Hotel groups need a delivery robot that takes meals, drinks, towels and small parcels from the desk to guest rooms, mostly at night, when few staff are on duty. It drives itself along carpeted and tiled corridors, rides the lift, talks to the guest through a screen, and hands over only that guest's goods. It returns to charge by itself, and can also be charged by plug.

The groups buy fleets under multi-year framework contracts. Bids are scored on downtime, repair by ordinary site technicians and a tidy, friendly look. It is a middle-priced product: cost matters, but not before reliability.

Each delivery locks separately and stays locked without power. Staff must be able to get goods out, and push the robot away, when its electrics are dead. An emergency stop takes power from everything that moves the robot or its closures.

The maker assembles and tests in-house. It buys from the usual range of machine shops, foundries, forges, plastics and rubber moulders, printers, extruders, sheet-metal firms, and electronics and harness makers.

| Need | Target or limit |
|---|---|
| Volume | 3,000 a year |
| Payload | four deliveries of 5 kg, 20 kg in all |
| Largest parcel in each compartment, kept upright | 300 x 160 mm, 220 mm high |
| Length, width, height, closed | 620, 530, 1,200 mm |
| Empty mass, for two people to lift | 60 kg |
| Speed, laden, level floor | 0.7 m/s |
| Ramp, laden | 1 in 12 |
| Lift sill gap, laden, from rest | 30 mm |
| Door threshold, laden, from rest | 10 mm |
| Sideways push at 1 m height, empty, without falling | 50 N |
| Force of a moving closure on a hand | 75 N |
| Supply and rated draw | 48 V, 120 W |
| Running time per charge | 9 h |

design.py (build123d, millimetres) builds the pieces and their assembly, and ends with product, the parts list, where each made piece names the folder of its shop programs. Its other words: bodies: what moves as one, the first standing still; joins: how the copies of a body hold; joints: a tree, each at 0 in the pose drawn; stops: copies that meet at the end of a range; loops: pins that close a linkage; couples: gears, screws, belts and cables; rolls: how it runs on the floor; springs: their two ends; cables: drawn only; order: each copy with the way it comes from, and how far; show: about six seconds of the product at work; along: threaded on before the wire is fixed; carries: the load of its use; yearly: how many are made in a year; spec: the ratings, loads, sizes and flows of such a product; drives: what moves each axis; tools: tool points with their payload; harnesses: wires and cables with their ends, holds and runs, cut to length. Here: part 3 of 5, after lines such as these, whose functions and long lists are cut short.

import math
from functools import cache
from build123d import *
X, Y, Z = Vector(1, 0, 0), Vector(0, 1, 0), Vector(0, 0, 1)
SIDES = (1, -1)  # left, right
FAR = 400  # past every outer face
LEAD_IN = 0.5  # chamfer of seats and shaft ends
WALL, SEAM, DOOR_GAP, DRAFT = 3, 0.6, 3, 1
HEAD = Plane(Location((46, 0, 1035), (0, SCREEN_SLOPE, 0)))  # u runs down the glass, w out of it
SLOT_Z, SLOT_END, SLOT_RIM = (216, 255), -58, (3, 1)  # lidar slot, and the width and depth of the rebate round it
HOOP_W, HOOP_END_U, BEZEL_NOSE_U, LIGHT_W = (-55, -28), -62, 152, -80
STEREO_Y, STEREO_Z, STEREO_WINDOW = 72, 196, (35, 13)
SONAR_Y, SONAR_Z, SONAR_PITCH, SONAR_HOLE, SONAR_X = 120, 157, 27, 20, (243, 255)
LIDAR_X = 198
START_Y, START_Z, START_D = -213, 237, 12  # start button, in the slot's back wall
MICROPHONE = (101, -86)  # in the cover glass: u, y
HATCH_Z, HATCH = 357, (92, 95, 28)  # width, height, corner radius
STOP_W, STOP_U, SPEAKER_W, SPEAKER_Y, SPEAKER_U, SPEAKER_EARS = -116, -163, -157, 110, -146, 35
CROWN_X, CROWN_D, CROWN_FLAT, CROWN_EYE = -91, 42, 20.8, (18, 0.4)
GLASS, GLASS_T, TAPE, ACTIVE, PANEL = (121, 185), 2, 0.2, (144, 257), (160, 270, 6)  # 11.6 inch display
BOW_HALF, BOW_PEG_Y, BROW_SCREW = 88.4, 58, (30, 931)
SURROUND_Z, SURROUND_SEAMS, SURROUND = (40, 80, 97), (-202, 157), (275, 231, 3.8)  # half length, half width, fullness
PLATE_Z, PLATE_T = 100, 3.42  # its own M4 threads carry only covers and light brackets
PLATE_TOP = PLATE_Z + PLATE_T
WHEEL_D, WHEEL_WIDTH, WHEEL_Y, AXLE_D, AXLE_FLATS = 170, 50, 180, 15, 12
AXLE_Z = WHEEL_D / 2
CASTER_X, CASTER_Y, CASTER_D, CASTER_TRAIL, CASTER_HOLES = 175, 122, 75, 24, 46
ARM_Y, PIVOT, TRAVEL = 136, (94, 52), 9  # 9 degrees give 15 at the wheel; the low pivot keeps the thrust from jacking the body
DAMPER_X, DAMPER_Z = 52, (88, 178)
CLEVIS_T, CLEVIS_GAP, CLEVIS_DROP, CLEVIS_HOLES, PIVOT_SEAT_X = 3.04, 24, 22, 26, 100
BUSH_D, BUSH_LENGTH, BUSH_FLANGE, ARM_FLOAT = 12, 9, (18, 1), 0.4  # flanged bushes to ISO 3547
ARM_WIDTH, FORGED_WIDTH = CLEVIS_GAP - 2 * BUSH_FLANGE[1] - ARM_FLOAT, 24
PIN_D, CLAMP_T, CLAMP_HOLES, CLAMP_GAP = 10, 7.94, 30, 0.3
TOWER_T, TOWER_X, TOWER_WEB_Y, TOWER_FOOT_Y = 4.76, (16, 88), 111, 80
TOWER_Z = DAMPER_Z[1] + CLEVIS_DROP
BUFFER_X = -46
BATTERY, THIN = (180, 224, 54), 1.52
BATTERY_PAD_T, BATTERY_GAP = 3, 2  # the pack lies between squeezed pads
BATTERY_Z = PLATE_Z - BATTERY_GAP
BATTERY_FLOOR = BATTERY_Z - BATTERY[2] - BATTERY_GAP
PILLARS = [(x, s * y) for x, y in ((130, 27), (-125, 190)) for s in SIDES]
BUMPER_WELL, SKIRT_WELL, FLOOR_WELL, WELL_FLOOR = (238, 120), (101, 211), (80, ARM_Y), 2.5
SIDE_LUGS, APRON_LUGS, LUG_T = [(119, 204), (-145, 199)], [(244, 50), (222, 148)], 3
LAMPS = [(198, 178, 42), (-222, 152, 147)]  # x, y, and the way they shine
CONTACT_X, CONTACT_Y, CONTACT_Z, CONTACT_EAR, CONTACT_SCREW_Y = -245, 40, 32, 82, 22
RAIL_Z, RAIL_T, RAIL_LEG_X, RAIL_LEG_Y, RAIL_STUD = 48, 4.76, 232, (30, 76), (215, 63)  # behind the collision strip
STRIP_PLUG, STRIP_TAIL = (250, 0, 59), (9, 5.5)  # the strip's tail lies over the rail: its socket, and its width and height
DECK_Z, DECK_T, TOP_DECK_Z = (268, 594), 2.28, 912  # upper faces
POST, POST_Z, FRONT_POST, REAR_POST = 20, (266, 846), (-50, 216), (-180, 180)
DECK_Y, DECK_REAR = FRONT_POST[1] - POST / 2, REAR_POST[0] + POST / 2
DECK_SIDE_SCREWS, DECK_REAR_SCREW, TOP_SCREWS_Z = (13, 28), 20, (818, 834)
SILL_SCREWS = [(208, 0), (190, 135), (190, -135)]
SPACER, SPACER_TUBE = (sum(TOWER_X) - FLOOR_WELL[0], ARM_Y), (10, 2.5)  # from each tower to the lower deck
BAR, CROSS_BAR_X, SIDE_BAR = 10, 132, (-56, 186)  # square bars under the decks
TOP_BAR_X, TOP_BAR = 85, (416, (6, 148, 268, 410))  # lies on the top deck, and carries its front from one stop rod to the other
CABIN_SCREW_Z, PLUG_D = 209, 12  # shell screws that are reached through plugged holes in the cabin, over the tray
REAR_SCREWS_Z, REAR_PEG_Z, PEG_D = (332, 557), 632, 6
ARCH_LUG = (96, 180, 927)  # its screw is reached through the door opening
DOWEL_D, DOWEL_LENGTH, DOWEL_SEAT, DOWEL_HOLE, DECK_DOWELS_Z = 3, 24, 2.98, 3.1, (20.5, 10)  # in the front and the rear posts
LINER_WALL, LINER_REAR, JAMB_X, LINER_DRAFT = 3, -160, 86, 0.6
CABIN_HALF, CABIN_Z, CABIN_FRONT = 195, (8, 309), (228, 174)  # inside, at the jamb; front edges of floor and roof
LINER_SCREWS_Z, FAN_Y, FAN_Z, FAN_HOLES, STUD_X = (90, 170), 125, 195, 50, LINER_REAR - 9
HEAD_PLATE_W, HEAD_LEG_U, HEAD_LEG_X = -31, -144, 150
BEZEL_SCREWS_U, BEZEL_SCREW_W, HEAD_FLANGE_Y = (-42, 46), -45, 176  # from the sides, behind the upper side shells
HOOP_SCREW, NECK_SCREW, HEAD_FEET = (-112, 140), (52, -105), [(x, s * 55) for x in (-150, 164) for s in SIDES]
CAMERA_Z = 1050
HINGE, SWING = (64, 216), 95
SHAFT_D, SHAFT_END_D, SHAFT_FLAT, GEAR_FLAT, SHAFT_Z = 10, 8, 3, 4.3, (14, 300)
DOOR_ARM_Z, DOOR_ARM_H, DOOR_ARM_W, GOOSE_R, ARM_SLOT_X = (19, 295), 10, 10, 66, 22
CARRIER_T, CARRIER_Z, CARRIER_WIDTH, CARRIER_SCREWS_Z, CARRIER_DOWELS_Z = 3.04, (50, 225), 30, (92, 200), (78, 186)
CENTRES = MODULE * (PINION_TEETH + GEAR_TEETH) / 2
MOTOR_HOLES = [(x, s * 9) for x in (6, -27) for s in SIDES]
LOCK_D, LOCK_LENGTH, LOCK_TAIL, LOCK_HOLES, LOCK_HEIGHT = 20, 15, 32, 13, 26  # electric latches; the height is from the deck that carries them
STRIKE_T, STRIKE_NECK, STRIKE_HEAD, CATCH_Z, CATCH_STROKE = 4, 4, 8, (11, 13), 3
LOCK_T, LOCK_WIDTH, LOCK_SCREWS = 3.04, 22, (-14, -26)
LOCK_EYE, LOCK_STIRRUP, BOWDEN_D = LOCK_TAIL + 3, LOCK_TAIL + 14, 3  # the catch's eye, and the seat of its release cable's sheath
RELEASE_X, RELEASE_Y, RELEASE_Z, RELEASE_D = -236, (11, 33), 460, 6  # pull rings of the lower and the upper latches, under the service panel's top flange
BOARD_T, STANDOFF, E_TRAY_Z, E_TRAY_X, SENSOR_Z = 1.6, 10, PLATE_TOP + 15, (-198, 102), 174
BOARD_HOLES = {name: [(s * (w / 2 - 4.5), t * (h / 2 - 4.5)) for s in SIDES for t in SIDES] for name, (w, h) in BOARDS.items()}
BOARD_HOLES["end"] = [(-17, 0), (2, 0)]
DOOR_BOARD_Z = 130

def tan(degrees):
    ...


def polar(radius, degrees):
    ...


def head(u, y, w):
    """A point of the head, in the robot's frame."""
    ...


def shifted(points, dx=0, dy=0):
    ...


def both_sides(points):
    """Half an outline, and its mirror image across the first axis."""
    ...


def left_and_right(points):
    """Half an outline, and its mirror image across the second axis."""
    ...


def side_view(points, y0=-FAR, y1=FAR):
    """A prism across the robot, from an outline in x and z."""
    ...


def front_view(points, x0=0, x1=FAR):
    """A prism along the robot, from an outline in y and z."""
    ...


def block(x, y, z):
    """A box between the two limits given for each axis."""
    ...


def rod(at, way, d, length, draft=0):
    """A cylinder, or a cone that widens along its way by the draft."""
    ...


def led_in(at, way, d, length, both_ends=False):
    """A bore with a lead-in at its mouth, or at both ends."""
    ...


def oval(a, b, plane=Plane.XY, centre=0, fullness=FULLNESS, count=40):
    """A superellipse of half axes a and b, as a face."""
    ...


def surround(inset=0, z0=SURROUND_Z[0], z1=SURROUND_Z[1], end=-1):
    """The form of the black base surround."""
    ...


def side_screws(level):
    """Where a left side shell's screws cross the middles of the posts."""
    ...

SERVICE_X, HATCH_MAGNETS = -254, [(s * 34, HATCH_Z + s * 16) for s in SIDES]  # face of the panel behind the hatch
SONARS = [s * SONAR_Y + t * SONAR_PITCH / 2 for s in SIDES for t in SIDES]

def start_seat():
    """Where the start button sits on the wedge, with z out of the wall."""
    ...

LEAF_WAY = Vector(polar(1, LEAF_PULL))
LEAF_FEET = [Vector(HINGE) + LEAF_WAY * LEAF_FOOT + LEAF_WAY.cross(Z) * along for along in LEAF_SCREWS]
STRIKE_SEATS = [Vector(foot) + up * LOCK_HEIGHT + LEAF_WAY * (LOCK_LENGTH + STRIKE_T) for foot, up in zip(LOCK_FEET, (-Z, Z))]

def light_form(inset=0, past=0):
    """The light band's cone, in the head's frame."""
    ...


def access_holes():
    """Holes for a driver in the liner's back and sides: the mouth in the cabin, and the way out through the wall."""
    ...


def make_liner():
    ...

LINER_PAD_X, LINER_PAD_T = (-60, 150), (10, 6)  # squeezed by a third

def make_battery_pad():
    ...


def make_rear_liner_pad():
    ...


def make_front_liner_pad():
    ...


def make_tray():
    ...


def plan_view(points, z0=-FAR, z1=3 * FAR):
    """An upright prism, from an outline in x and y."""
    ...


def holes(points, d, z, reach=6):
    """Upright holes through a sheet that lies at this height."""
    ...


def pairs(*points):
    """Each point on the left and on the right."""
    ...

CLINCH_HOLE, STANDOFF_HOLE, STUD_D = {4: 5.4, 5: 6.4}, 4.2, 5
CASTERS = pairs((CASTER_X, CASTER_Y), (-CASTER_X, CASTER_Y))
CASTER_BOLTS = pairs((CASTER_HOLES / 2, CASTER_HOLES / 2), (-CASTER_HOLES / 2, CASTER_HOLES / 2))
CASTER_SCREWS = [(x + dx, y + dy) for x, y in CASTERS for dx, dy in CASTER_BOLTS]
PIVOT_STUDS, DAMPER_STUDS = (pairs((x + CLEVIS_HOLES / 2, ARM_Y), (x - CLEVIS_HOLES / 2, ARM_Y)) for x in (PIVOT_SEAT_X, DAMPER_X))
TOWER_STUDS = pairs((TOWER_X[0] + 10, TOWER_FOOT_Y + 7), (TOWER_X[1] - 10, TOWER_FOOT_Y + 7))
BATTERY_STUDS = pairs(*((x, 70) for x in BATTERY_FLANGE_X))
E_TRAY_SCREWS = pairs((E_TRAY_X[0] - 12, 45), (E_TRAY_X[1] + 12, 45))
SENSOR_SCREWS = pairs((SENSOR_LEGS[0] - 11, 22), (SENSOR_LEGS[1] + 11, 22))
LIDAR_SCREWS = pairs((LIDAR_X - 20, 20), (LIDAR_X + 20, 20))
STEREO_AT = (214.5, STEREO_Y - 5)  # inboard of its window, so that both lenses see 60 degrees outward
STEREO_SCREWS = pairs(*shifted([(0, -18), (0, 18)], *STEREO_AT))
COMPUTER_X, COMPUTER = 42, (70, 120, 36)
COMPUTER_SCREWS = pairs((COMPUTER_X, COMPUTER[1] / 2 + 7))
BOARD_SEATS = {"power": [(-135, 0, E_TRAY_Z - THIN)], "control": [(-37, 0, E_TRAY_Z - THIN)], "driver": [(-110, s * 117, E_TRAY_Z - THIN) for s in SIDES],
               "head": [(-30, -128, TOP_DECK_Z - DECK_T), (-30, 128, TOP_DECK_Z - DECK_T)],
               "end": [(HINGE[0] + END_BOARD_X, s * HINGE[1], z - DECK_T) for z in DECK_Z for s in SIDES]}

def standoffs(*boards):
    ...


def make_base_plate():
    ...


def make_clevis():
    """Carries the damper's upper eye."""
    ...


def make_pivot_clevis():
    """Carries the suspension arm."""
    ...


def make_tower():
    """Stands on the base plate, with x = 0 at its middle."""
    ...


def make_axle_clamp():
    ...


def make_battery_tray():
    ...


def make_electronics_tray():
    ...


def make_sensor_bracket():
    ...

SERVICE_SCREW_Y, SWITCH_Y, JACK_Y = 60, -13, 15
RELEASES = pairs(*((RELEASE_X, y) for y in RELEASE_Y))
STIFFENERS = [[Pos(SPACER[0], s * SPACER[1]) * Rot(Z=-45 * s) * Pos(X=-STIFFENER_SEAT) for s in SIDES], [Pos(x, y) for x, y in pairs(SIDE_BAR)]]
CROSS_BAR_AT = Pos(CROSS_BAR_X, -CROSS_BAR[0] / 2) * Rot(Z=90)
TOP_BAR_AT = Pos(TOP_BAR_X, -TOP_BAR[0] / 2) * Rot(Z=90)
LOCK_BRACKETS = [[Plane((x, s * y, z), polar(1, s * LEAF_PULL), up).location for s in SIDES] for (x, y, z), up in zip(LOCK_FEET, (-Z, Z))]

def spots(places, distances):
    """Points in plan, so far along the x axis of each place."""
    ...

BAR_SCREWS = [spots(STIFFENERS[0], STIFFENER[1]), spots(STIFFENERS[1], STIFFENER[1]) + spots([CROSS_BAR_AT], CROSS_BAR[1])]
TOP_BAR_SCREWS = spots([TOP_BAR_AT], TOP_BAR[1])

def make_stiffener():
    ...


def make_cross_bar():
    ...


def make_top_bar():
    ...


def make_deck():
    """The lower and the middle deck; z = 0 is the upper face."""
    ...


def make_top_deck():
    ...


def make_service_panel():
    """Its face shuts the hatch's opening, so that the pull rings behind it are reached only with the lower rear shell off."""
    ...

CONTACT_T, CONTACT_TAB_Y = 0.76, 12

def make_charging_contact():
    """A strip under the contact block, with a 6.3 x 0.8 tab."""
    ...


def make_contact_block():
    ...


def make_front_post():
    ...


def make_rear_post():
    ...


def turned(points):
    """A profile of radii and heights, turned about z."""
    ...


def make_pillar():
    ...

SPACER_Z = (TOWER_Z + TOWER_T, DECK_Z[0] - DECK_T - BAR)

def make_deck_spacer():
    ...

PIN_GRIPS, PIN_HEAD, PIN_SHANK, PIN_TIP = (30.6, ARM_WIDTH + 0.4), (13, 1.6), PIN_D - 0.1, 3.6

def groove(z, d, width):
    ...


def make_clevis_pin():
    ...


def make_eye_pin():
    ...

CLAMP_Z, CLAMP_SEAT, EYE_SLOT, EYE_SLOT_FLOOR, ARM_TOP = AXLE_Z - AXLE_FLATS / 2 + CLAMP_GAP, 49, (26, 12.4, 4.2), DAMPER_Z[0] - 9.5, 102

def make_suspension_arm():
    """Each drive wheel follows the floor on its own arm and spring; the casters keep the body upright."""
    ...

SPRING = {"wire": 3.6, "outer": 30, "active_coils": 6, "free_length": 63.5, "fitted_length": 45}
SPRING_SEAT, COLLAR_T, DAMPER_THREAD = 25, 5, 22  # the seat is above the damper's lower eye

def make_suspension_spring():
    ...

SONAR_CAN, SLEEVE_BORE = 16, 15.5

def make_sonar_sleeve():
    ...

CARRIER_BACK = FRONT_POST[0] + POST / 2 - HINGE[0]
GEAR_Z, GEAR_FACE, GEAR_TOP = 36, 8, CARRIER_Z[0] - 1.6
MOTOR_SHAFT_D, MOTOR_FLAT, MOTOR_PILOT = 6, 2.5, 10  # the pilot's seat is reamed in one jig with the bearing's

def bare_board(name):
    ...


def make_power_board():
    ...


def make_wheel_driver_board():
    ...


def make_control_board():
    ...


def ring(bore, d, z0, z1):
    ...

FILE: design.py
def hex_socket(across, top, depth):
    return plan_view([polar(across / math.sqrt(3), 60 * k) for k in range(6)], top - depth, top + 1)


def unit(*solids, less=()):
    """A bought part, from plain solids."""
    with BuildPart() as part:
        add(list(solids))
        if less:
            add(list(less), mode=Mode.SUBTRACT)
    return part.part


def shank(d, length):
    return [(0, -length), (0.38 * d, -length), (d / 2, 0.12 * d - length), (d / 2, 0)]


def button_screw(d, length):
    """ISO 7380."""
    r, key = {3: (2.85, 2), 4: (3.8, 2.5), 5: (4.75, 3), 6: (5.25, 4)}[d]
    crown = [(r, 0), (r, 0.12 * d), (0.8 * r, 0.36 * d), (0.5 * r, 0.55 * d), (0, 0.55 * d)]
    return unit(turned(shank(d, length) + crown), less=[hex_socket(key, 0.55 * d, 0.35 * d)])


def cap_screw(d, length):
    """ISO 4762."""
    r, key = {4: (3.5, 3), 6: (5, 5)}[d]
    return unit(turned(shank(d, length) + [(r, 0), (r, 0.9 * d), (0.9 * r, d), (0, d)]), less=[hex_socket(key, d, 0.55 * d)])


def stud(length):
    """A self-clinching stud, flush with the far face of its sheet."""
    return unit(turned([(r, -z) for r, z in shank(STUD_D, length)] + [(0, 0)]))


def make_lock_nut():
    """ISO 7040 M5."""
    flats = plan_view([polar(8 / math.sqrt(3), 60 * k) for k in range(6)], 0, 4.7)
    return unit(flats, turned([(0, 4.7), (3.75, 4.7), (3.2, 6.2), (0, 6.2)]), less=holes([(0, 0)], STUD_D, 0, 7))


def make_dowel():
    """ISO 2338."""
    r = DOWEL_D / 2
    return unit(turned([(0, 0), (r - 0.3, 0), (r, 0.3), (r, DOWEL_LENGTH - 0.3), (r - 0.3, DOWEL_LENGTH), (0, DOWEL_LENGTH)]))


def make_hole_plug():
    """Its flange lies on z = 0, and its bead springs out behind the wall."""
    r = PLUG_D / 2
    return unit(turned([(0, 0), (r - 1.5, 0), (r - 1.5, -LINER_WALL - 1.6), (r - 0.4, -LINER_WALL - 1.6), (r + 0.4, -LINER_WALL - 0.2), (r + 0.1, -LINER_WALL),
                        (r + 0.1, 0), (r + 1.25, 0), (r, 1), (0, 1)]))


def make_set_screw():
    """ISO 4026 M4 x 5."""
    return unit(turned(shank(4, 5) + [(0, 0)]), less=[hex_socket(2, 0, 1.95)])

def tapping_screw(length):
    profile = [(0, -length), (0.3, -length), (1.45, 2.3 - length), (1.45, 0), (2.75, 0), (2.75, 1.4), (1.8, 2.4), (0, 2.4)]
    return unit(turned(profile), less=[block((-1.4, 1.4), (-0.35, 0.35), (1.1, 3)), block((-0.35, 0.35), (-1.4, 1.4), (1.1, 3))])


def clinch_nut(d):
    return unit(ring(d, {4: 7.9, 5: 8.7}[d], 0, 2), ring(d, CLINCH_HOLE[d], -0.9, 0))


def make_insert():
    return unit(ring(4, 5, -6, 0))


def make_standoff():
    return unit(ring(3, STANDOFF_HOLE, 0, STANDOFF))


def e_clip(d, thickness):
    """DIN 6799, open toward +x."""
    return unit(ring(d, 2 * d, 0, thickness), less=[block((0, 2 * d), (-0.42 * d, 0.42 * d), (-1, 2))])


def magnet(d):
    return unit(rod((0, 0, 0), Z, d, 3))


def make_buffer():
    return unit(turned([(0, 0), (0, -6), (6.7, -6), (8, 0)]))


def make_bush():
    return unit(ring(PIN_D, BUSH_D + 0.04, BUSH_FLANGE[1] - BUSH_LENGTH, 0), ring(PIN_D, BUSH_FLANGE[0], 0, BUSH_FLANGE[1]))


def make_door_bearing_inner():
    return unit(ring(SHAFT_D, 14.2, -1.5, 4.5), ring(14, 18, 0.5, 3.5))


def make_door_bearing_outer():
    return unit(ring(14.3, 22, 0, 4.5), ring(14.3, 25, -1.3, 0), less=[ring(14, 18.1, 0.45, 3.55)])


TIE_MOUNT_H = 5


def make_tie_mount():
    """The tie passes along y under the saddle; the cable lies along x."""
    return unit(block((-6, 6), (-6, 6), (0, 1.5)), block((-4.5, 4.5), (-2, 2), (0, TIE_MOUNT_H)), less=[block((-2.5, 2.5), (-3, 3), (1.5, 3.5))])


# ---------------------------------------------------------------- Bought units

HUB_BEARINGS = (-24, 11)  # along the axle, outward from the wheel's middle
AXLE_END, AXLE_SHOULDER = -65, ARM_Y + ARM_WIDTH / 2 - WHEEL_Y  # the shoulder seats on the arm's outer face
AXLE_GROOVE = (10, 1.3)  # for a DIN 6799 clip 10 against its inner face
AXLE_GROOVE_Z = AXLE_SHOULDER - ARM_WIDTH - AXLE_GROOVE[1]


def make_hub_stator():
    """The hub motor's axle and wound core; z points outward, and the flats face y."""
    core = turned([(0, AXLE_END), (AXLE_D / 2 - 1, AXLE_END), (AXLE_D / 2, AXLE_END + 1), (AXLE_D / 2, -15), (10, -15), (10, -3), (34, -3), (34, -13), (50, -13), (50, 11),
                   (34, 11), (34, 1), (10, 1), (10, 11), (AXLE_D / 2, 11), (AXLE_D / 2, 20), (0, 20)])
    return unit(core, less=[block((-10, 10), (s * AXLE_FLATS / 2, s * 10), (AXLE_END, AXLE_SHOULDER)) for s in SIDES] + [groove(AXLE_GROOVE_Z, *AXLE_GROOVE)])


def make_hub_rotor():
    """The drum with its magnets and both end covers."""
    return unit(turned([(0, 24), (22, 24), (28, 20), (52, 20), (54, 23), (58, 23), (58, -23), (54, -23), (52, -20), (28, -20), (22, -24), (16, -24),
                        (16, -15), (21, -15), (23, -17), (54, -17), (54, -13), (50.6, -13), (50.6, 11), (54, 11), (54, 17), (23, 17), (21, 11),
                        (16, 11), (16, 20), (14, 20), (14, 21), (0, 21)]))


def make_hub_bearing_inner():
    return unit(ring(AXLE_D, 20.4, 0, 9))


def make_hub_bearing_outer():
    return unit(ring(20.5, 32, 0, 9))


def make_tyre():
    half = WHEEL_WIDTH / 2
    return unit(turned([(58, -23), (62, -half), (AXLE_Z, -half, 8), (AXLE_Z, half, 8), (62, half), (58, 23)]))


def make_caster_plate():
    plate = plan_view(both_sides([(31, 31, 7), (-31, 31, 7)]), PLATE_Z - 7, PLATE_Z)
    return unit(plate, rod((0, 0, 87), Z, 44, 6), rod((0, 0, 82), Z, 14, 5), rod((0, 0, 80), Z, 24, 3), less=holes(CASTER_BOLTS, 6, PLATE_Z, 7))


def make_caster_fork():
    z = CASTER_D / 2
    web = side_view([(18, 78), (-CASTER_TRAIL + 8, z - 13, 9), (-CASTER_TRAIL - 15, z - 8, 9), (-22, 78)], -4, 4)
    race = [rod((0, 0, 79.95), Z, 24.1, 3.1), rod((0, 0, 82), Z, 14.1, 6)]
    return unit(rod((0, 0, 77), Z, 48, 9.95), web, less=[*race, rod((-CASTER_TRAIL, -5, z), Y, 10.1, 10)])


def make_caster_wheels():
    half = [(0, 27), (24, 27), (26, 29), (CASTER_D / 2, 29, 7), (CASTER_D / 2, 5, 7), (10, 5), (10, 4.1), (5, 4.1)]
    return unit(turned(half + [(p[0], -p[1], *p[2:]) for p in half[::-1]]))


def damper_line(angle):
    """From the damper's lower eye to its upper one, when the arm turns so far toward bump."""
    pivot = Vector(PIVOT[0], 0, PIVOT[1])
    return Vector(DAMPER_X, 0, DAMPER_Z[1]) - pivot - (Vector(DAMPER_X, 0, DAMPER_Z[0]) - pivot).rotate(Axis.Y, angle)


def damper_stroke(angle):
    return damper_line(angle).length - damper_line(0).length


def damper_swing(angle):
    """How far the damper turns in the arm."""
    return math.degrees(math.atan2(damper_line(angle).X, damper_line(angle).Z)) - angle


def make_damper_body():
    r = DAMPER_THREAD / 2
    tube = turned([(0, 6), (5, 6), (5, 16), (r, 19), (r, 55), (3.05, 55), (3.05, 52), (8, 52), (8, 27), (0, 27)])
    return unit(tube, rod((0, -6, 0), Y, 17, 12), less=[rod((0, -7, 0), Y, PIN_D, 14)])


def make_preload_collar():
    return unit(ring(DAMPER_THREAD, SPRING["outer"] + 1, -COLLAR_T, 0))


def make_damper_rod():
    piston, seat, eye = 52 - damper_stroke(-TRAVEL), SPRING_SEAT + SPRING["fitted_length"], DAMPER_Z[1] - DAMPER_Z[0]
    stem = turned([(0, piston - 5), (7.95, piston - 5), (7.95, piston), (3, piston), (3, seat - 3), (10, seat - 3), (10, seat), (14.5, seat),
                   (14.5, seat + 3), (5, seat + 5), (5, eye - 7), (0, eye - 7)])
    return unit(stem, rod((0, 0.2 - CLEVIS_GAP / 2, eye), Y, 19, CLEVIS_GAP - 0.4), less=[rod((0, -15, eye), Y, PIN_D, 30)])


MOTOR_PLUG = (-64, 0, 29)


def make_door_motor():
    """Worm gearbox, motor and encoder; the origin is on the output shaft, at the mounting face."""
    feet = [rod((x, y, 0), Z, 6, 3) for x, y in MOTOR_HOLES]
    gearbox = plan_view(both_sides([(12, 15.5, 5), (-33, 15.5, 3)]), 3, 27)
    socket = block((MOTOR_PLUG[0] - 3, MOTOR_PLUG[0] + 3), (-8.5, 8.5), (15, MOTOR_PLUG[2]))
    bores = [rod((x, y, 0), Z, 3, 7) for x, y in MOTOR_HOLES] + [rod((0, 0, -3), Z, MOTOR_SHAFT_D + 0.06, 27), rod((0, 0, 9.95), Z, 20.2, 8.1)]
    r = MOTOR_PILOT / 2 - 0.01
    pilot = turned([(0, -2.5), (r - LEAD_IN, -2.5), (r, LEAD_IN - 2.5), (r, 3), (0, 3)])
    return unit(gearbox, pilot, *feet, rod((-33, 0, 15.3), -X, 24.4, 36), socket, less=bores + sockets("motor"))


def make_door_motor_shaft():
    tip = GEAR_Z - 1 - CARRIER_Z[0] - CARRIER_T
    r = MOTOR_SHAFT_D / 2
    shaft = turned([(0, tip), (r - 0.8, tip), (r, tip + 0.8), (r, 23), (0, 23)])
    return unit(shaft, rod((0, 0, 10), Z, 20, 8), less=[block((MOTOR_FLAT, 5), (-5, 5), (tip, tip + GEAR_FACE + 1.5))])


def catch_room(play=0, stroke=0):
    """The latch's catch with its solenoid plunger, or the room in which they slide."""
    (z0, z1), nose = CATCH_Z, STRIKE_NECK / 2 + 0.1
    return [block((nose, LOCK_TAIL + 6), (-4 - play, 4 + play), (z0 - play, z1 + play)), block((12, 22 + stroke), (-6 - play, 6 + play), (4 - play, z1 + play))]


def make_door_lock():
    """The latch's case; its back is z = 0, and the strike enters along its axis. Spring, coil and switch are inside."""
    case = plan_view(both_sides([(LOCK_TAIL, LOCK_D / 2, 2), (-LOCK_D / 2, LOCK_D / 2, 9)]), 0, LOCK_LENGTH)
    mouth = led_in((0, 0, LOCK_LENGTH), -Z, STRIKE_HEAD + 1.6, 8.5)
    stirrup = block((LOCK_TAIL, LOCK_STIRRUP), (-7, 7), (9, LOCK_LENGTH)) - block((LOCK_TAIL, LOCK_STIRRUP - 3), (-5, 5), (0, 20))
    return unit(case, stirrup, less=[mouth, rod((LOCK_STIRRUP, 0, sum(CATCH_Z) / 2), -X, BOWDEN_D + 0.2, 4), *catch_room(0.05, CATCH_STROKE), *holes([(s * LOCK_HOLES / 2, 0) for s in SIDES], 3, 0)])


def make_lock_catch():
    """The release cable is hooked into the eye in its tail."""
    return unit(*catch_room(), less=holes([(LOCK_EYE, 0)], 3, CATCH_Z[0]))


RELEASE_BUSH = (-8, 14)  # its ends, from the panel's face


def make_release_bush():
    """Panel end of a release cable: a thread, a hexagon, and a barrel that seats the sheath and limits the pull."""
    low, high = RELEASE_BUSH
    return unit(ring(3.2, RELEASE_D, low, 0), ring(3.2, 8, 0, high), plan_view([polar(5.75, 60 * k) for k in range(6)], 0, 3),
                less=[rod((0, 0, 0), Z, 3.2, 3), rod(Z * 3, Z, 5.2, CATCH_STROKE + 3)])


def make_release_ring():
    """Its stem is crimped to the cable's wire."""
    low = RELEASE_BUSH[0] - 2
    return unit(rod(Z * (low - 1), Z, 3, 8 - low), rod(Z * (3 + CATCH_STROKE), Z, 5, 3), Solid.make_torus(9, 1.6, Plane(Z * (low - 10), z_dir=Y)))


def make_release_nut():
    return unit(plan_view([polar(5.75, 60 * k) for k in range(6)], -THIN - 3, -THIN), less=holes([(0, 0)], RELEASE_D, 0))


def make_lock_strike():
    """An M4 stud with a hexagon collar, which is the leaf's stop, a neck, and a cone that lifts the catch."""
    neck, crown, under = STRIKE_NECK / 2, STRIKE_HEAD / 2, STRIKE_T + LOCK_LENGTH - CATCH_Z[0] + 0.4
    stem = turned(shank(4, 6) + [(neck, under), (crown, under), (crown, under + 0.5), (1.2, under + 3.6), (0, under + 3.6)])
    return unit(stem, plan_view([polar(7.5, 60 * k) for k in range(6)], 0, STRIKE_T))


SOCKET_SIZES = {"USB-A": (12.5, 5.2, 12), "USB-C": (8.6, 3, 6.5), "RJ45": (12, 7, 13), "XT60": (15.8, 7.8, 8),
                "JST VH 2": (8.2, 8.8, 7), "JST XH 7": (20.1, 6, 5), "DF13 2x20": (26.8, 4.7, 3),
                **{f"JST PH {n}": (2 * n + 2.1, 4.8, 4.5) for n in (2, 3, 4, 6)}}
# Sockets of the bought units, in their own coordinates: kind, mouth, way out, row of pins
PORTS = {"motor": ("JST PH 6", MOTOR_PLUG, Z, Y),
         "battery": ("XT60", (-22, 98, 6), Z, X),
         "battery switch": ("JST PH 2", (1.5, 98, 6), Z, X),
         "computer supply": ("JST VH 2", (8, -50, COMPUTER[2]), Z, Y),
         "computer serial": ("JST PH 3", (4, -4, COMPUTER[2]), Z, Y),
         "computer network": ("RJ45", (20, 44, COMPUTER[2]), Z, Y),
         "computer lidar": ("JST PH 6", (COMPUTER[0] / 2, 0, 26), X, Y),
         "computer left": ("USB-A", (COMPUTER[0] / 2, 48, 26), X, Y),
         "computer right": ("USB-A", (COMPUTER[0] / 2, -48, 26), X, Y),
         "display network": ("RJ45", (-38, -24, 8.5), -X, Y),
         "display camera": ("USB-A", (-29, 20, 15), Z, Y),
         "display link": ("JST XH 7", (33, -16, 8), Z, Y),
         "display picture": ("DF13 2x20", (33, 15, 8), Z, Y),
         "panel": ("DF13 2x20", (-10, 90, -GLASS_T - TAPE - PANEL[2] - 5), -Z, Y),
         "lidar": ("JST PH 6", (-29, 0, 14), -X, Y),
         "stereo": ("USB-C", (-14, 0, 16), -X, Y),
         "sonar": ("JST PH 4", (-12, 0, 0), -X, Y),
         "speaker": ("JST PH 2", (0, 0, 21), Z, Y)}


def sockets(name):
    """The hollows of a unit's sockets."""
    found = [(SOCKET_SIZES[kind], Plane(at, row, out)) for port, (kind, at, out, row) in PORTS.items() if port.startswith(name)]
    return [plane * block((-w / 2, w / 2), (-h / 2, h / 2), (-depth, 0)) for (w, h, depth), plane in found]


def make_battery():
    with BuildPart() as pack:
        Box(*BATTERY, align=(Align.CENTER, Align.CENTER, Align.MAX))
        fillet(pack.edges(), 3)
        add([block((-32, -12), (92, 104), (-1, 6)), block((-4, 7), (94, 102), (-1, 6))])
        add(sockets("battery"), mode=Mode.SUBTRACT)
    return pack.part


def make_navigation_computer():
    (w, h, top), ear = COMPUTER, COMPUTER_SCREWS[0][1]
    fins = [block((-w / 2, -6), (y, y + 4), (top - 8, top)) for y in range(-54, 54, 8)]
    return unit(block((-w / 2, w / 2), (-h / 2, h / 2), (0, top)), block((-15, 15), (-ear - 6, ear + 6), (0, 2)),
                less=fins + holes(pairs((0, ear)), 4.5, 0) + sockets("computer"))


def make_display_computer():
    parts = [block((-12, 20), (-18, 18), (BOARD_T, 12)), block((-38, -20), (-33, 33), (BOARD_T, 15)), block((28, 38), (-30, 30), (BOARD_T, 8))]
    return unit(bare_board("head"), *parts, less=sockets("display"))


def make_lidar():
    height = SLOT_Z[0] - WALL - SENSOR_Z
    dome = turned([(0, 0), (27.5, 0), (27.5, height + 5), (24, SLOT_Z[1] - SENSOR_Z - 2, 3), (0, SLOT_Z[1] - SENSOR_Z - 2)])
    base = plan_view(both_sides([(29, 30, 8), (-29, 30, 8)]), 0, height)
    return unit(base, dome, less=holes(shifted(LIDAR_SCREWS, -LIDAR_X), 3, 0, 8) + sockets("lidar"))


def make_stereo_camera():
    lenses = [rod((14, s * 9, STEREO_Z - SENSOR_Z), X, 10, 4) for s in SIDES]
    return unit(front_view(left_and_right([(27, 0, 3), (27, 33, 3)]), -14, 14), *lenses, less=holes(pairs((0, 18)), 3, 0, 8) + sockets("stereo"))


def make_sonar():
    cans = [rod((0, s * SONAR_PITCH / 2, 0), X, SONAR_CAN, SONAR_X[1] - SONAR_X[0] + 2) for s in SIDES]
    return unit(front_view(both_sides([(26, 12, 6), (-26, 12, 6)]), -12, 0), *cans, less=sockets("sonar"))


def make_ceiling_camera():
    return unit(plan_view(both_sides([(15, 17, 4), (-15, 17, 4)]), 0, 14), rod((0, 0, 14), Z, 16, 12), less=holes(pairs((0, 12)), 3, 0, 8))


def make_cover_glass():
    with BuildPart() as glass:
        with BuildSketch():
            add(oval(*GLASS))
            Rectangle(*ACTIVE, mode=Mode.SUBTRACT)
            with Locations(MICROPHONE):
                Circle(1.5, mode=Mode.SUBTRACT)
        extrude(amount=-GLASS_T - TAPE)
    return glass.part


def make_display_panel():
    under = -GLASS_T - TAPE
    picture, case = (block((-w / 2, w / 2), (-h / 2, h / 2), z) for w, h, z in ((*ACTIVE, (under, 0)), (*PANEL[:2], (under - PANEL[2], under))))
    return unit(picture, case, block((-30, 10), (60, 120), (under - PANEL[2] - 5, under)), less=sockets("panel"))


def make_speaker():
    """It faces -z; its ears bear on z = 0."""
    with BuildPart() as speaker:
        with BuildSketch():
            SlotCenterToCenter(2 * SPEAKER_EARS, 9)
        extrude(amount=2)
        add(turned([(0, 0), (28, 0), (28, 2), (14, 12), (14, 21), (0, 21)]))
        add(holes([(s * SPEAKER_EARS, 0) for s in SIDES], 3.2, 0) + [turned([(0, 0), (25, 0), (8, 8), (0, 6)])] + sockets("speaker"), mode=Mode.SUBTRACT)
    return speaker.part


FAN_T = 10


def make_fan():
    with BuildPart() as fan:
        with BuildSketch():
            RectangleRounded(60, 60, 5)
            Circle(28.5, mode=Mode.SUBTRACT)
            with GridLocations(FAN_HOLES, FAN_HOLES, 2, 2):
                Circle(1.7, mode=Mode.SUBTRACT)
            Circle(13)
            with PolarLocations(20.5, 7):
                Rectangle(21, 1.5, rotation=30)
        extrude(amount=FAN_T)
    return fan.part


def make_stop_button():
    """22 mm mushroom switch with two closed contacts; the panel's face is z = 0."""
    stem = turned([(0, -12), (11, -12), (11, 1), (14, 1), (14, 6), (9, 6), (9, 12), (15, 12), (15, 21, 4), (0, 22)])
    return unit(stem, block((-8, 8), (-7.5, 7.5), (-36, -12)))


def make_stop_nut():
    return unit(plan_view([polar(15, 60 * k) for k in range(6)], -WALL - 5, -WALL), less=holes([(0, 0)], 22, 0, 10))


def make_stop_collar():
    return unit(ring(22.2, 42, 0, 1))


def make_start_button():
    """Flat 12 mm push button; the panel's face is z = 0."""
    r = START_D / 2
    return unit(turned([(0, -16), (r - 1, -16), (r - 1, -11), (r, -11), (r, 0), (7.5, 0), (7, 1.5), (4.5, 1.5), (4.5, 1), (4, 1), (4, 2), (0, 2)]))


def make_start_nut():
    return unit(plan_view([polar(8.5, 60 * k) for k in range(6)], -WALL - 2.5, -WALL), less=holes([(0, 0)], START_D, 0, 10))


def make_main_switch():
    rocker = side_view([(-8, 2), (8, 2), (8, 5), (0, 3), (-8, 3)], -5, 5)
    barbs = side_view(left_and_right([(9.4, -6), (10, -THIN - 0.6), (10, -THIN)]), -2, 2)
    tabs = [block((s * 3.1, s * 3.9), (-2.4, 2.4), (-17.1, -11)) for s in SIDES]
    return unit(block((-10.5, 10.5), (-7.5, 7.5), (0, 2)), block((-9.5, 9.5), (-6.35, 6.35), (-11, 0)), rocker, barbs, *tabs)


def make_charge_socket():
    return unit(turned([(0, -13), (3.25, -13), (3.25, -8), (4, -8), (4, 0), (5, 0), (5, 2), (2.8, 2), (2.8, -7), (1, -7), (1, 0), (0, 0)]))


def make_socket_nut():
    """ISO 4035 M8 x 1."""
    return unit(plan_view([polar(7.5, 60 * k) for k in range(6)], 0, 4), less=holes([(0, 0)], 8, 0))


def make_corner_lamp():
    """It shines along +x, and its stem is glued in the base plate."""
    return unit(block((-5, 6), (-13, 13), (-16, 0)), rod((0, 0, 0), Z, 9.8, PLATE_T + 4))


def make_collision_strip():
    """A switching edge, stuck round the nose; its tail passes through the bumper, where the rail shields it"""
    low, (x, _, z), (width, height) = SURROUND_Z[0], STRIP_PLUG, STRIP_TAIL
    with BuildPart() as strip:
        add(surround(-2.5, low + 0.5, low + 20, 1) & block((165, FAR), (-FAR, FAR), (0, 100)))
        add(surround(-0.05, low, low + 21, 1), mode=Mode.SUBTRACT)
        add(block((x - 4, SURROUND[0]), (-width / 2, width / 2), (z - height, z)))
        add(block((160, FAR), (-FAR, FAR), (low + 4, low + 6)) - surround(-1.6, low, low + 21, 1), mode=Mode.SUBTRACT)  # groove over its lower lip
    return strip.part


def make_light_strip():
    """LED tape inside the light band, in the head's frame."""
    with BuildPart() as strip:
        add(light_form(2.58, 1) & block((-FAR, -70), (-FAR, FAR), (-63, -57)))
        add(light_form(3.6, 2), mode=Mode.SUBTRACT)
    return strip.part


def make_antenna():
    return unit(block((-8, 8), (-8, 8), (0, 8)), rod((0, 0, 8), Z, 9, 42))


# ---------------------------------------------------------------- Places

def seat(point, up, along=None):
    """The place of a piece whose z points up from this point."""
    return Plane(Vector(point), x_dir=along, z_dir=up).location


def flip(point, side):
    point = Vector(point)
    return Vector(point.X, side * point.Y, point.Z)


def level(points, z, up=Z):
    return [seat((x, y, z), up) for x, y in points]


def both(points, up, along=None):
    """Seats at these points on the left, and at their mirror images."""
    return [seat(flip(p, s), flip(up, s), along) for s in SIDES for p in points]


SIDE_NAMES, LEVEL_NAMES = {1: "left", -1: "right"}, ("lower", "upper")
DOORS = {f"{LEVEL_NAMES[k]} {SIDE_NAMES[s]} door": (k, s) for k in (0, 1) for s in SIDES}
LEAVES = {name: f"{LEVEL_NAMES[k].title()} door {SIDE_NAMES[s]}-1" for name, (k, s) in DOORS.items()}
INNER_PANELS = {name: leaf.replace("door", "inner panel") for name, leaf in LEAVES.items()}
HINGES = {name: Pos(HINGE[0], s * HINGE[1], DECK_Z[k]) for name, (k, s) in DOORS.items()}
DOOR_ARMS = [HINGES[name] * Pos(Z=z) * Rot(X=90 - 90 * s) for name, (_, s) in DOORS.items() for z in DOOR_ARM_Z]
DOOR_BEARINGS = [hinge * Pos(Z=z) * Rot(X=turn) for hinge in HINGES.values() for z, turn in zip(CARRIER_Z, (0, 180))]
DOOR_MOTORS = [hinge * Pos(-CENTRES, 0, CARRIER_Z[0] + CARRIER_T) for hinge in HINGES.values()]
LOCKS = {name: LOCK_BRACKETS[k][s < 0] for name, (k, s) in DOORS.items()}
LATCHES = {name: seat((LOCKS[name] * Pos(Z=LOCK_HEIGHT)).position, flip(LEAF_WAY, s), flip(Z.cross(LEAF_WAY), s)) for name, (_, s) in DOORS.items()}
STRIKES = {name: seat(flip(STRIKE_SEATS[k], s), flip(-LEAF_WAY, s)) for name, (k, s) in DOORS.items()}
PULLS = [Pos(x, y, RELEASE_Z) for x, y in RELEASES]
HUBS = [seat((0, s * WHEEL_Y, AXLE_Z), Y * s, X) for s in SIDES]
DAMPERS = [Pos(DAMPER_X, s * ARM_Y, DAMPER_Z[0]) for s in SIDES]
PIN_AXES = [PIVOT, (DAMPER_X, DAMPER_Z[1]), (DAMPER_X, DAMPER_Z[0])]
CLEVISES = {piece: [Pos(x, s * ARM_Y, z) for s in SIDES] for piece, x, z in (("Pivot clevis", PIVOT_SEAT_X, PLATE_Z), ("Clevis", DAMPER_X, TOWER_Z))}
CLEVIS_PINS = both([(x, ARM_Y + CLEVIS_GAP / 2 + CLEVIS_T, z) for x, z in PIN_AXES[:2]], -Y, X)
EYE_PINS = both([(DAMPER_X, ARM_Y + ARM_WIDTH / 2, DAMPER_Z[0])], -Y, X)
TRAYS = [Location((0, 0, z + CABIN_Z[0] + JAMB_X * tan(LINER_DRAFT)), (0, LINER_DRAFT, 0)) for z in DECK_Z]
FANS = [seat((STUD_X, s * FAN_Y, z + FAN_Z), -X, Z) for z in DECK_Z for s in SIDES]
DOOR_BOARDS = [seat((STUD_X, 0, z + DOOR_BOARD_Z), -X, Z) for z in DECK_Z]
BOARD_PLACES = {name: [Pos(x, y, z + STANDOFF) for x, y, z in seats] for name, seats in BOARD_SEATS.items()}
STEREO_CAMERAS = [Pos(x, y, SENSOR_Z) for x, y in pairs(STEREO_AT)]
SPEAKERS = [seat(head(SPEAKER_U, s * SPEAKER_Y, SPEAKER_W), HEAD.x_dir, HEAD.z_dir) for s in SIDES]
STOP_BUTTON, START_BUTTON = seat(head(STOP_U, 0, STOP_W), -HEAD.x_dir, Y), start_seat()
ANTENNA = (70, -140, TOP_DECK_Z)
REAR_FACE, FRONT_FACE = REAR_POST[0] - POST / 2, FRONT_POST[1] + POST / 2  # outer faces of the posts


def leaf_seats(name, back):
    k, s = DOORS[name]
    return [seat(flip(foot - LEAF_WAY * back + Z * (DECK_Z[k] + z), s), flip(-LEAF_WAY, s)) for z in DOOR_ARM_Z for foot in LEAF_FEET]


def shell_seats(k, s, face):
    """A side shell's screws, on the inner (-1) or the outer (1) faces of the posts."""
    return [seat((x, s * (y + face * POST / 2), z), Y * -s) for x, y, z in side_screws(k)]


def deck_seats(side_z, rear_z, y, x, way):
    """Where a deck is screwed to the four posts."""
    return both([(FRONT_POST[0], y, z) for z in side_z], Y * way) + both([(x, REAR_POST[1], rear_z)], X * -way)


DECK_FIXINGS = {**{f"Deck-{k + 1}": ([z + h for h in DECK_SIDE_SCREWS], z + DECK_REAR_SCREW) for k, z in enumerate(DECK_Z)},
                "Top deck-1": (TOP_SCREWS_Z, TOP_SCREWS_Z[1])}
SIDE_SHELLS = {f"{LEVEL_NAMES[k].title()} side {SIDE_NAMES[s]}-1": (k, s) for k in (1, 0) for s in SIDES}

# Every fastener, by its job or by the piece that it is pressed into; only the four in the rear shell show.
# Suspension and battery hang on studs and lock nuts. The other machine screws come with a locking patch on the thread
FIXINGS = {
    "Screw M3x6": {
        "base boards": [seat((x, y, z + STANDOFF + BOARD_T), Z) for x, y, z in standoffs("power", "control", "driver")],
        "head boards": [seat((x, y, z + STANDOFF + BOARD_T), Z) for x, y, z in standoffs("head")],
        **{f"Deck-{k + 1}": [seat((x, y, z + STANDOFF + BOARD_T), Z) for x, y, z in standoffs("end")[4 * k:4 * k + 4]] for k in (0, 1)},
        "sensors": level(LIDAR_SCREWS + STEREO_SCREWS, SENSOR_Z - THIN, -Z),
        "camera": level(pairs((CROWN_X, 12)), CAMERA_Z - DECK_T, -Z)},
    "Screw M3x8": {
        **{name: [hinge * seat((x - CENTRES, y, CARRIER_Z[0]), -Z) for x, y in MOTOR_HOLES] for name, hinge in HINGES.items()},
        **{f"{name} lock": [latch * seat((s * LOCK_HOLES / 2, 0, -LOCK_T), -Z) for s in SIDES] for name, latch in LATCHES.items()}},
    "Screw M4x6": {
        "electronics": level(E_TRAY_SCREWS, PLATE_TOP + THIN),
        "sensors": level(SENSOR_SCREWS, PLATE_TOP + THIN),
        "computer": level(COMPUTER_SCREWS, E_TRAY_Z + 2),
        "service": both([(DECK_REAR - THIN, SERVICE_SCREW_Y, DECK_Z[0] + DECK_REAR_SCREW)], -X)},
    "Screw M4x8": {
        "contacts": level(pairs((CONTACT_X, CONTACT_EAR)), PLATE_Z - WELL_FLOOR, -Z),
        "slot floor": level(pairs(FLOOR_WELL), TOWER_Z + TOWER_T + WELL_FLOOR),
        **{f"Deck-{k + 1}": level(SILL_SCREWS, z) for k, z in enumerate(DECK_Z)},
        "head feet": level(HEAD_FEET, TOP_DECK_Z - DECK_T, -Z),
        "brow": both([(HEAD_LEG_X - DECK_T, *BROW_SCREW)], -X),
        "neck": both([head(HEAD_LEG_U + DECK_T, *NECK_SCREW)], HEAD.x_dir),
        "hoop": both([head(*HOOP_SCREW, HOOP_W[1] - SEAM / 2)], HEAD.z_dir),
        "arch lugs": both([Vector(ARCH_LUG) + X * LUG_T], X),
        "side lugs": level(pairs(*SIDE_LUGS), PLATE_Z - LUG_T, -Z),
        "apron lugs": level(pairs(*APRON_LUGS), PLATE_Z - LUG_T, -Z),
        "surround": level(pairs(*((s * x, y) for x, y in (BUMPER_WELL, SKIRT_WELL) for s in SIDES)), PLATE_Z - WELL_FLOOR, -Z),
        "bezel": both([head(u, HEAD_FLANGE_Y + LUG_T, BEZEL_SCREW_W) for u in BEZEL_SCREWS_U], Y),
        **{f"{name} bracket": [bracket * Pos(x, 0, LOCK_T) for x in LOCK_SCREWS] for name, bracket in LOCKS.items()}},
    "Screw M4x12": {
        **{f"Deck-{k + 1}": level(BAR_SCREWS[k], z) for k, z in enumerate(DECK_Z)},
        "rear shell": both([(REAR_FACE - WELL_FLOOR, REAR_POST[1], z) for z in REAR_SCREWS_Z], -X),
        "top bar": level(TOP_BAR_SCREWS, TOP_DECK_Z - DECK_T, -Z)},
    "Screw M4x16": {name: leaf_seats(name, DOOR_ARM_W) for name in DOORS},
    "Screw M4x25": {
        **{f"Liner-{k + 1}": both([(REAR_FACE, REAR_POST[1], z + h) for h in LINER_SCREWS_Z], -X) for k, z in enumerate(DECK_Z)},
        **{name: shell_seats(k, s, -1)[:2] for name, (k, s) in SIDE_SHELLS.items()},
        **{f"{name} front": shell_seats(k, s, -1)[2:] for name, (k, s) in SIDE_SHELLS.items()},
        "Upper rear shell-1": both([(DECK_REAR, REAR_POST[1], DECK_Z[1] + CABIN_SCREW_Z)], X)},
    "Spacer screw": {"Deck-1": level(pairs(SPACER), DECK_Z[0])},
    "Short stud": {"Base plate-1": level(BATTERY_STUDS, PLATE_TOP, -Z)},
    "Long stud": {
        "Base plate-1": level(TOWER_STUDS, PLATE_Z) + level(pairs(RAIL_STUD), PLATE_TOP, -Z),
        **{f"{piece}-{n}": [at * Pos(s * CLEVIS_HOLES / 2, 0, -CLEVIS_T) for s in SIDES] for piece, pair in CLEVISES.items() for n, at in enumerate(pair, 1)}},
    "Lock nut": {
        "pivots": level(PIVOT_STUDS, PLATE_TOP),
        "towers": level(TOWER_STUDS, PLATE_TOP + TOWER_T) + level(DAMPER_STUDS, TOWER_Z + TOWER_T),
        "rail": level(pairs(RAIL_STUD), PLATE_Z - RAIL_T, -Z),
        "battery": level(BATTERY_STUDS, PLATE_Z - THIN, -Z)},
    "Screw M5x25": {
        **{name: deck_seats(*heights, FRONT_FACE, REAR_FACE, 1) for name, heights in DECK_FIXINGS.items()},
        **{name: [hinge * seat((CARRIER_BACK - POST, 0, z), -X) for z in CARRIER_SCREWS_Z] for name, hinge in HINGES.items()}},
    "Screw M6x10": {"casters": level(CASTER_SCREWS, PLATE_TOP)},
    "Screw M6x12": {"pillar feet": level(PILLARS, PLATE_Z, -Z), "pillar heads": level(PILLARS, DECK_Z[0])},
    "Clamp screw": {SIDE_NAMES[s]: level([(t * CLAMP_HOLES / 2, s * ARM_Y) for t in SIDES], CLAMP_Z - CLAMP_GAP - CLAMP_T, -Z) for s in SIDES},

    "Set screw": {name: [hinge * seat((SHAFT_FLAT + 5, 0, z), X) for z in DOOR_ARM_Z] for name, hinge in HINGES.items()},
    "Dowel": {
        **{f"Deck-{k + 1}": both([(FRONT_POST[0], FRONT_FACE, z + DECK_DOWELS_Z[0])], -Y) + both([(REAR_FACE, REAR_POST[1], z + DECK_DOWELS_Z[1])], X)
           for k, z in enumerate(DECK_Z)},
        **{name: [hinge * seat((CARRIER_BACK - POST, 0, z), X) for z in CARRIER_DOWELS_Z] for name, hinge in HINGES.items()}},
    "Hole plug": {f"Liner-{k + 1}": [seat(mouth + Z * z, -way) for mouth, way in access_holes()] for k, z in enumerate(DECK_Z)},
    "Short tapping screw": {
        **{f"Liner-{k + 1}": [board * Pos(x, y, BOARD_T) for x, y in BOARD_HOLES["door"]] for k, board in enumerate(DOOR_BOARDS)},
        "contacts": level(pairs((CONTACT_X, CONTACT_SCREW_Y)), CONTACT_Z - CONTACT_T, -Z),
        "speakers": [speaker * Pos(s * SPEAKER_EARS, 0, 2) for speaker in SPEAKERS for s in SIDES]},
    "Long tapping screw": {f"Liner-{k + 1}": [fan * Pos(s * FAN_HOLES / 2, s * FAN_HOLES / 2, FAN_T) for fan in FANS[2 * k:2 * k + 2] for s in SIDES] for k in (0, 1)},
    "Insert": {
        **{name: shell_seats(k, s, 1) for name, (k, s) in SIDE_SHELLS.items()},
        "Upper rear shell-1": both([(REAR_FACE, REAR_POST[1], DECK_Z[1] + CABIN_SCREW_Z)], X),
        **{LEAVES[name]: [STRIKES[name]] for name in DOORS},
        **{INNER_PANELS[name]: leaf_seats(name, 0) for name in DOORS},
        **{f"Liner-{k + 1}": both([(DECK_REAR, REAR_POST[1], z + h) for h in LINER_SCREWS_Z], -X) for k, z in enumerate(DECK_Z)},
        "Slot roof-1": level(SILL_SCREWS, DECK_Z[0] - DECK_T),
        "Waist band-1": level(SILL_SCREWS, DECK_Z[1] - DECK_T),
        "Brow-1": both([(HEAD_LEG_X, *BROW_SCREW)], -X),
        "Neck cover-1": both([head(HEAD_LEG_U, *NECK_SCREW)], HEAD.x_dir)},
    "Clinch nut M4": {
        "Electronics tray-1": level(COMPUTER_SCREWS, E_TRAY_Z - THIN, -Z),
        "Deck-1": both([(DECK_REAR + DECK_T, SERVICE_SCREW_Y, DECK_Z[0] + DECK_REAR_SCREW)], X),
        "Deck-2": level(spots(LOCK_BRACKETS[0], LOCK_SCREWS), DECK_Z[1]),
        "Top deck-1": level(spots(LOCK_BRACKETS[1], LOCK_SCREWS), TOP_DECK_Z - DECK_T, -Z) + both([Vector(ARCH_LUG) - X * DECK_T], -X),
        "Head frame-1": level(HEAD_FEET, TOP_DECK_Z + DECK_T) + [seat(head(u, y, HEAD_PLATE_W - DECK_T), -HEAD.z_dir) for u, y in pairs(HOOP_SCREW)]
        + both([head(u, HEAD_FLANGE_Y - DECK_T, BEZEL_SCREW_W) for u in BEZEL_SCREWS_U], -Y)},
    "Clinch nut M5": {
        **{name: deck_seats(*heights, DECK_Y - DECK_T, DECK_REAR + DECK_T, -1) for name, heights in DECK_FIXINGS.items()},
        **{f"Door carrier-{n}": [hinge * seat((CARRIER_BACK + CARRIER_T, 0, z), X) for z in CARRIER_SCREWS_Z] for n, hinge in enumerate(HINGES.values(), 1)}},
    "Standoff": {
        "Electronics tray-1": [seat(p, Z) for p in standoffs("power", "control", "driver")],
        **{f"Deck-{k + 1}": [seat(p, Z) for p in standoffs("end")[4 * k:4 * k + 4]] for k in (0, 1)},
        "Top deck-1": [seat(p, Z) for p in standoffs("head")]},
}


RISER_Y = 80  # the trunk climbs on the right and the network cable on the left, between the door boards and the fans
FLANK_MOUNT_X = -96
LINER_SIDE = Vector(FLANK_MOUNT_X, CABIN_HALF + LINER_WALL + (FLANK_MOUNT_X - JAMB_X) * tan(LINER_DRAFT), 60)

# Cable tie mounts: the piece that each is stuck to, its place, its normal, and the way of the cable
MOUNTS = {"dock": ("Base plate-1", (-226, 0, PLATE_TOP), Z, X),
          "nose": ("Base plate-1", (150, -62, PLATE_TOP), Z, X),
          "bumper": ("Base plate-1", (231, 0, PLATE_Z), -Z, X),
          "lamps": ("Electronics tray-1", (91, 22, E_TRAY_Z), Z, Y),
          "jack": ("Service panel-1", (-218, 30, DECK_Z[0] + 6 + THIN), Z, Y),
          "switch": ("Service panel-1", (-196, 30, DECK_Z[0] + 6 + THIN), Z, Y),
          "switch under deck": ("Deck-1", (-80, 100, DECK_Z[0] - DECK_T), -Z, X),
          "network under deck": ("Deck-1", (-60, 55, DECK_Z[0] - DECK_T), -Z, X),
          "start": ("Deck-1", (-48, -110, DECK_Z[0] - DECK_T), -Z, Y),
          "stop": ("Top deck-1", (-60, -40, TOP_DECK_Z), Z, Y),
          "display link": ("Top deck-1", (0, 10, TOP_DECK_Z), Z, Y)}
for s, side in SIDE_NAMES.items():
    left_mounts = {"wheel": ("Base plate-1", (-10, 82, PLATE_TOP), Z, X),
                   "sonar": ("Base plate-1", (205, 62, PLATE_TOP), Z, Y),
                   "front lamp": ("Base plate-1", (135, 110, PLATE_TOP), Z, Y),
                   "rear lamp": ("Base plate-1", (-226, 80, PLATE_TOP), Z, Y),
                   "neck": ("Top deck-1", (DECK_REAR, RISER_Y, 850), -X, Z),
                   "head": ("Top deck-1", (-112, RISER_Y, TOP_DECK_Z), Z, X),
                   "speaker": ("Top deck-1", (-88, 50, TOP_DECK_Z), Z, Y),
                   "lock riser 1": ("Liner-1", (LINER_REAR, 30, DECK_Z[0] + 235), -X, Z),
                   "lock riser 2": ("Top deck-1", (DECK_REAR, 22, 850), -X, Z),
                   "lock rear 1": ("Deck-2", (-100, 150, DECK_Z[1] - DECK_T), -Z, X),
                   "lock front 1": ("Deck-2", (CROSS_BAR_X, 170, DECK_Z[1] - DECK_T), -Z, X),
                   "lock rear 2": ("Top deck-1", (-135, 18, TOP_DECK_Z), Z, X),
                   "lock front 2": ("Top deck-1", (TOP_BAR_X - 25, 105, TOP_DECK_Z), Z, X),
                   "release top": ("Top deck-1", (0, 184, TOP_DECK_Z), Z, X),
                   "release back": ("Liner-2", (LINER_REAR, 162, DECK_Z[1] + 130), -X, Z)}
    for n, z in enumerate(DECK_Z, 1):
        left_mounts |= {f"deck {n}": (f"Deck-{n}", (DECK_REAR, RISER_Y, z + 22), -X, Z),
                        f"riser {n}": (f"Liner-{n}", (LINER_REAR, RISER_Y, z + 200), -X, Z),
                        f"back {n}": (f"Liner-{n}", (LINER_REAR, 135, z + LINER_SIDE.Z), -X, Y),
                        f"flank {n}": (f"Liner-{n}", LINER_SIDE + Z * z, Y.rotate(Axis.Z, LINER_DRAFT), X.rotate(Axis.Z, LINER_DRAFT))}
    MOUNTS |= {f"{side} {name}": (host, *(flip(v, s) for v in vectors)) for name, (host, *vectors) in left_mounts.items()}
del MOUNTS["left head"]
MOUNTS |= {f"network {n}": (f"Liner-{n}", (LINER_REAR, RISER_Y, z + 112), -X, Z) for n, z in enumerate(DECK_Z, 1)}


def places(piece):
    return [place for job in FIXINGS[piece].values() for place in job]


def copies(part, locations):
    return [place * part for place in locations]


if __name__ == "__main__":
    assembly = Compound(children=[
        Pos(Z=PLATE_Z) * make_base_plate(),  # Base plate
        *copies(make_caster_plate(), [Pos(x, y) for x, y in CASTERS]),  # Caster plate
        *copies(make_caster_fork(), [Pos(x, y) for x, y in CASTERS]),  # Caster fork
        *copies(make_caster_wheels(), [seat((x - CASTER_TRAIL, y, CASTER_D / 2), Y) for x, y in CASTERS]),  # Caster wheels
        *copies(make_buffer(), [Pos(BUFFER_X, s * ARM_Y, PLATE_Z) for s in SIDES]),  # Buffer
        *copies(make_suspension_arm(), [Pos(Y=s * ARM_Y) for s in SIDES]),  # Suspension arm
        *copies(make_bush(), [seat((PIVOT[0], s * ARM_Y + t * ARM_WIDTH / 2, PIVOT[1]), Y * t) for s in SIDES for t in SIDES]),  # Bush
        *copies(make_pivot_clevis(), CLEVISES["Pivot clevis"]),  # Pivot clevis
        *copies(make_clevis(), CLEVISES["Clevis"]),  # Clevis
        *copies(make_clevis_pin(), CLEVIS_PINS),  # Clevis pin
        *copies(make_eye_pin(), EYE_PINS),  # Eye pin
        *copies(e_clip(8, 1), [p * Pos(Z=grip) for pins, grip in zip((CLEVIS_PINS, EYE_PINS), PIN_GRIPS) for p in pins]),  # Pin clip
        *copies(make_damper_body(), DAMPERS),  # Damper body
        *copies(make_damper_rod(), DAMPERS),  # Damper rod
        *copies(make_suspension_spring(), [p * Pos(Z=SPRING_SEAT) for p in DAMPERS]),  # Suspension spring
        *copies(make_preload_collar(), [p * Pos(Z=SPRING_SEAT) for p in DAMPERS]),  # Preload collar
        *copies(make_tower(), [Pos(sum(TOWER_X) / 2, 0, PLATE_TOP) * Rot(Z=turn) for turn in (0, 180)]),  # Tower
        *copies(make_hub_stator(), HUBS),  # Hub stator
        *copies(make_hub_rotor(), HUBS),  # Hub rotor
        *copies(make_hub_bearing_inner(), [hub * Pos(Z=z) for hub in HUBS for z in HUB_BEARINGS]),  # Hub bearing inner
        *copies(make_hub_bearing_outer(), [hub * Pos(Z=z) for hub in HUBS for z in HUB_BEARINGS]),  # Hub bearing outer
        *copies(make_tyre(), HUBS),  # Tyre
        *copies(e_clip(10, 1.2), [hub * Pos(Z=AXLE_GROOVE_Z + 0.05) for hub in HUBS]),  # Axle clip
        *copies(make_axle_clamp(), [Pos(0, s * ARM_Y, CLAMP_Z - CLAMP_GAP - CLAMP_T) for s in SIDES]),  # Axle clamp
        Pos(Z=BATTERY_Z) * make_battery(),  # Battery
        Location() * make_battery_tray(),  # Battery tray
        *copies(make_battery_pad(), [Pos(s * BATTERY[0] / 3, 0, z) for z in (BATTERY_FLOOR, PLATE_Z - BATTERY_PAD_T) for s in SIDES]),  # Battery pad
        Pos(CONTACT_X, 0, CONTACT_Z) * make_contact_block(),  # Contact block
        *copies(make_charging_contact(), [Pos(CONTACT_X, 0, CONTACT_Z) * Rot(Z=turn) for turn in (0, 180)]),  # Charging contact
        *copies(make_corner_lamp(), [Pos(x, s * y, PLATE_Z) * Rot(Z=s * turn) for x, y, turn in LAMPS for s in SIDES]),  # Corner lamp
        Location() * make_electronics_tray(),  # Electronics tray
        *copies(make_power_board(), BOARD_PLACES["power"]),  # Power board
        *copies(make_control_board(), BOARD_PLACES["control"]),  # Control board
        *copies(make_wheel_driver_board(), BOARD_PLACES["driver"]),  # Wheel driver board
        Pos(COMPUTER_X, 0, E_TRAY_Z) * make_navigation_computer(),  # Navigation computer
        Location() * make_sensor_bracket(),  # Sensor bracket
        Pos(LIDAR_X, 0, SENSOR_Z) * make_lidar(),  # Lidar
        *copies(make_stereo_camera(), STEREO_CAMERAS),  # Stereo camera
        *copies(make_sonar(), [Pos(SONAR_X[0], s * SONAR_Y, SONAR_Z) for s in SIDES]),  # Sonar
        *copies(make_sonar_sleeve(), [seat((SONAR_X[0], y, SONAR_Z), X) for y in SONARS]),  # Sonar sleeve
        *copies(make_pillar(), [Pos(x, y, PLATE_TOP) for x, y in PILLARS]),  # Pillar
        *copies(make_deck(), [Pos(Z=z) for z in DECK_Z]),  # Deck
        *copies(make_deck_spacer(), [Pos(x, y, SPACER_Z[0]) for x, y in pairs(SPACER)]),  # Deck spacer
        *copies(make_stiffener(), [Pos(Z=z - DECK_T) * p for z, bars in zip(DECK_Z, STIFFENERS) for p in bars]),  # Stiffener
        Pos(Z=DECK_Z[1] - DECK_T) * CROSS_BAR_AT * make_cross_bar(),  # Cross bar
        Location() * make_top_deck(),  # Top deck
        Pos(Z=TOP_DECK_Z + BAR) * TOP_BAR_AT * make_top_bar(),  # Top bar
        *copies(make_front_post(), [Pos(x, y) for x, y in pairs(FRONT_POST)]),  # Front post
        *copies(make_rear_post(), [Pos(x, y) for x, y in pairs(REAR_POST)]),  # Rear post
        Location() * make_service_panel(),  # Service panel
        seat((SERVICE_X, SWITCH_Y, HATCH_Z), -X, Y) * make_main_switch(),  # Main switch
        seat((SERVICE_X, JACK_Y, HATCH_Z), -X) * make_charge_socket(),  # Charge socket
        seat((SERVICE_X + THIN, JACK_Y, HATCH_Z), X) * make_socket_nut(),  # Socket nut
        *copies(make_liner(), [Pos(Z=z) for z in DECK_Z]),  # Liner
        *copies(make_rear_liner_pad(), [Pos(LINER_PAD_X[0], 0, z) for z in DECK_Z]),  # Rear liner pad
        *copies(make_front_liner_pad(), [Pos(LINER_PAD_X[1], 0, z) for z in DECK_Z]),  # Front liner pad
        *copies(make_tray(), TRAYS),  # Tray
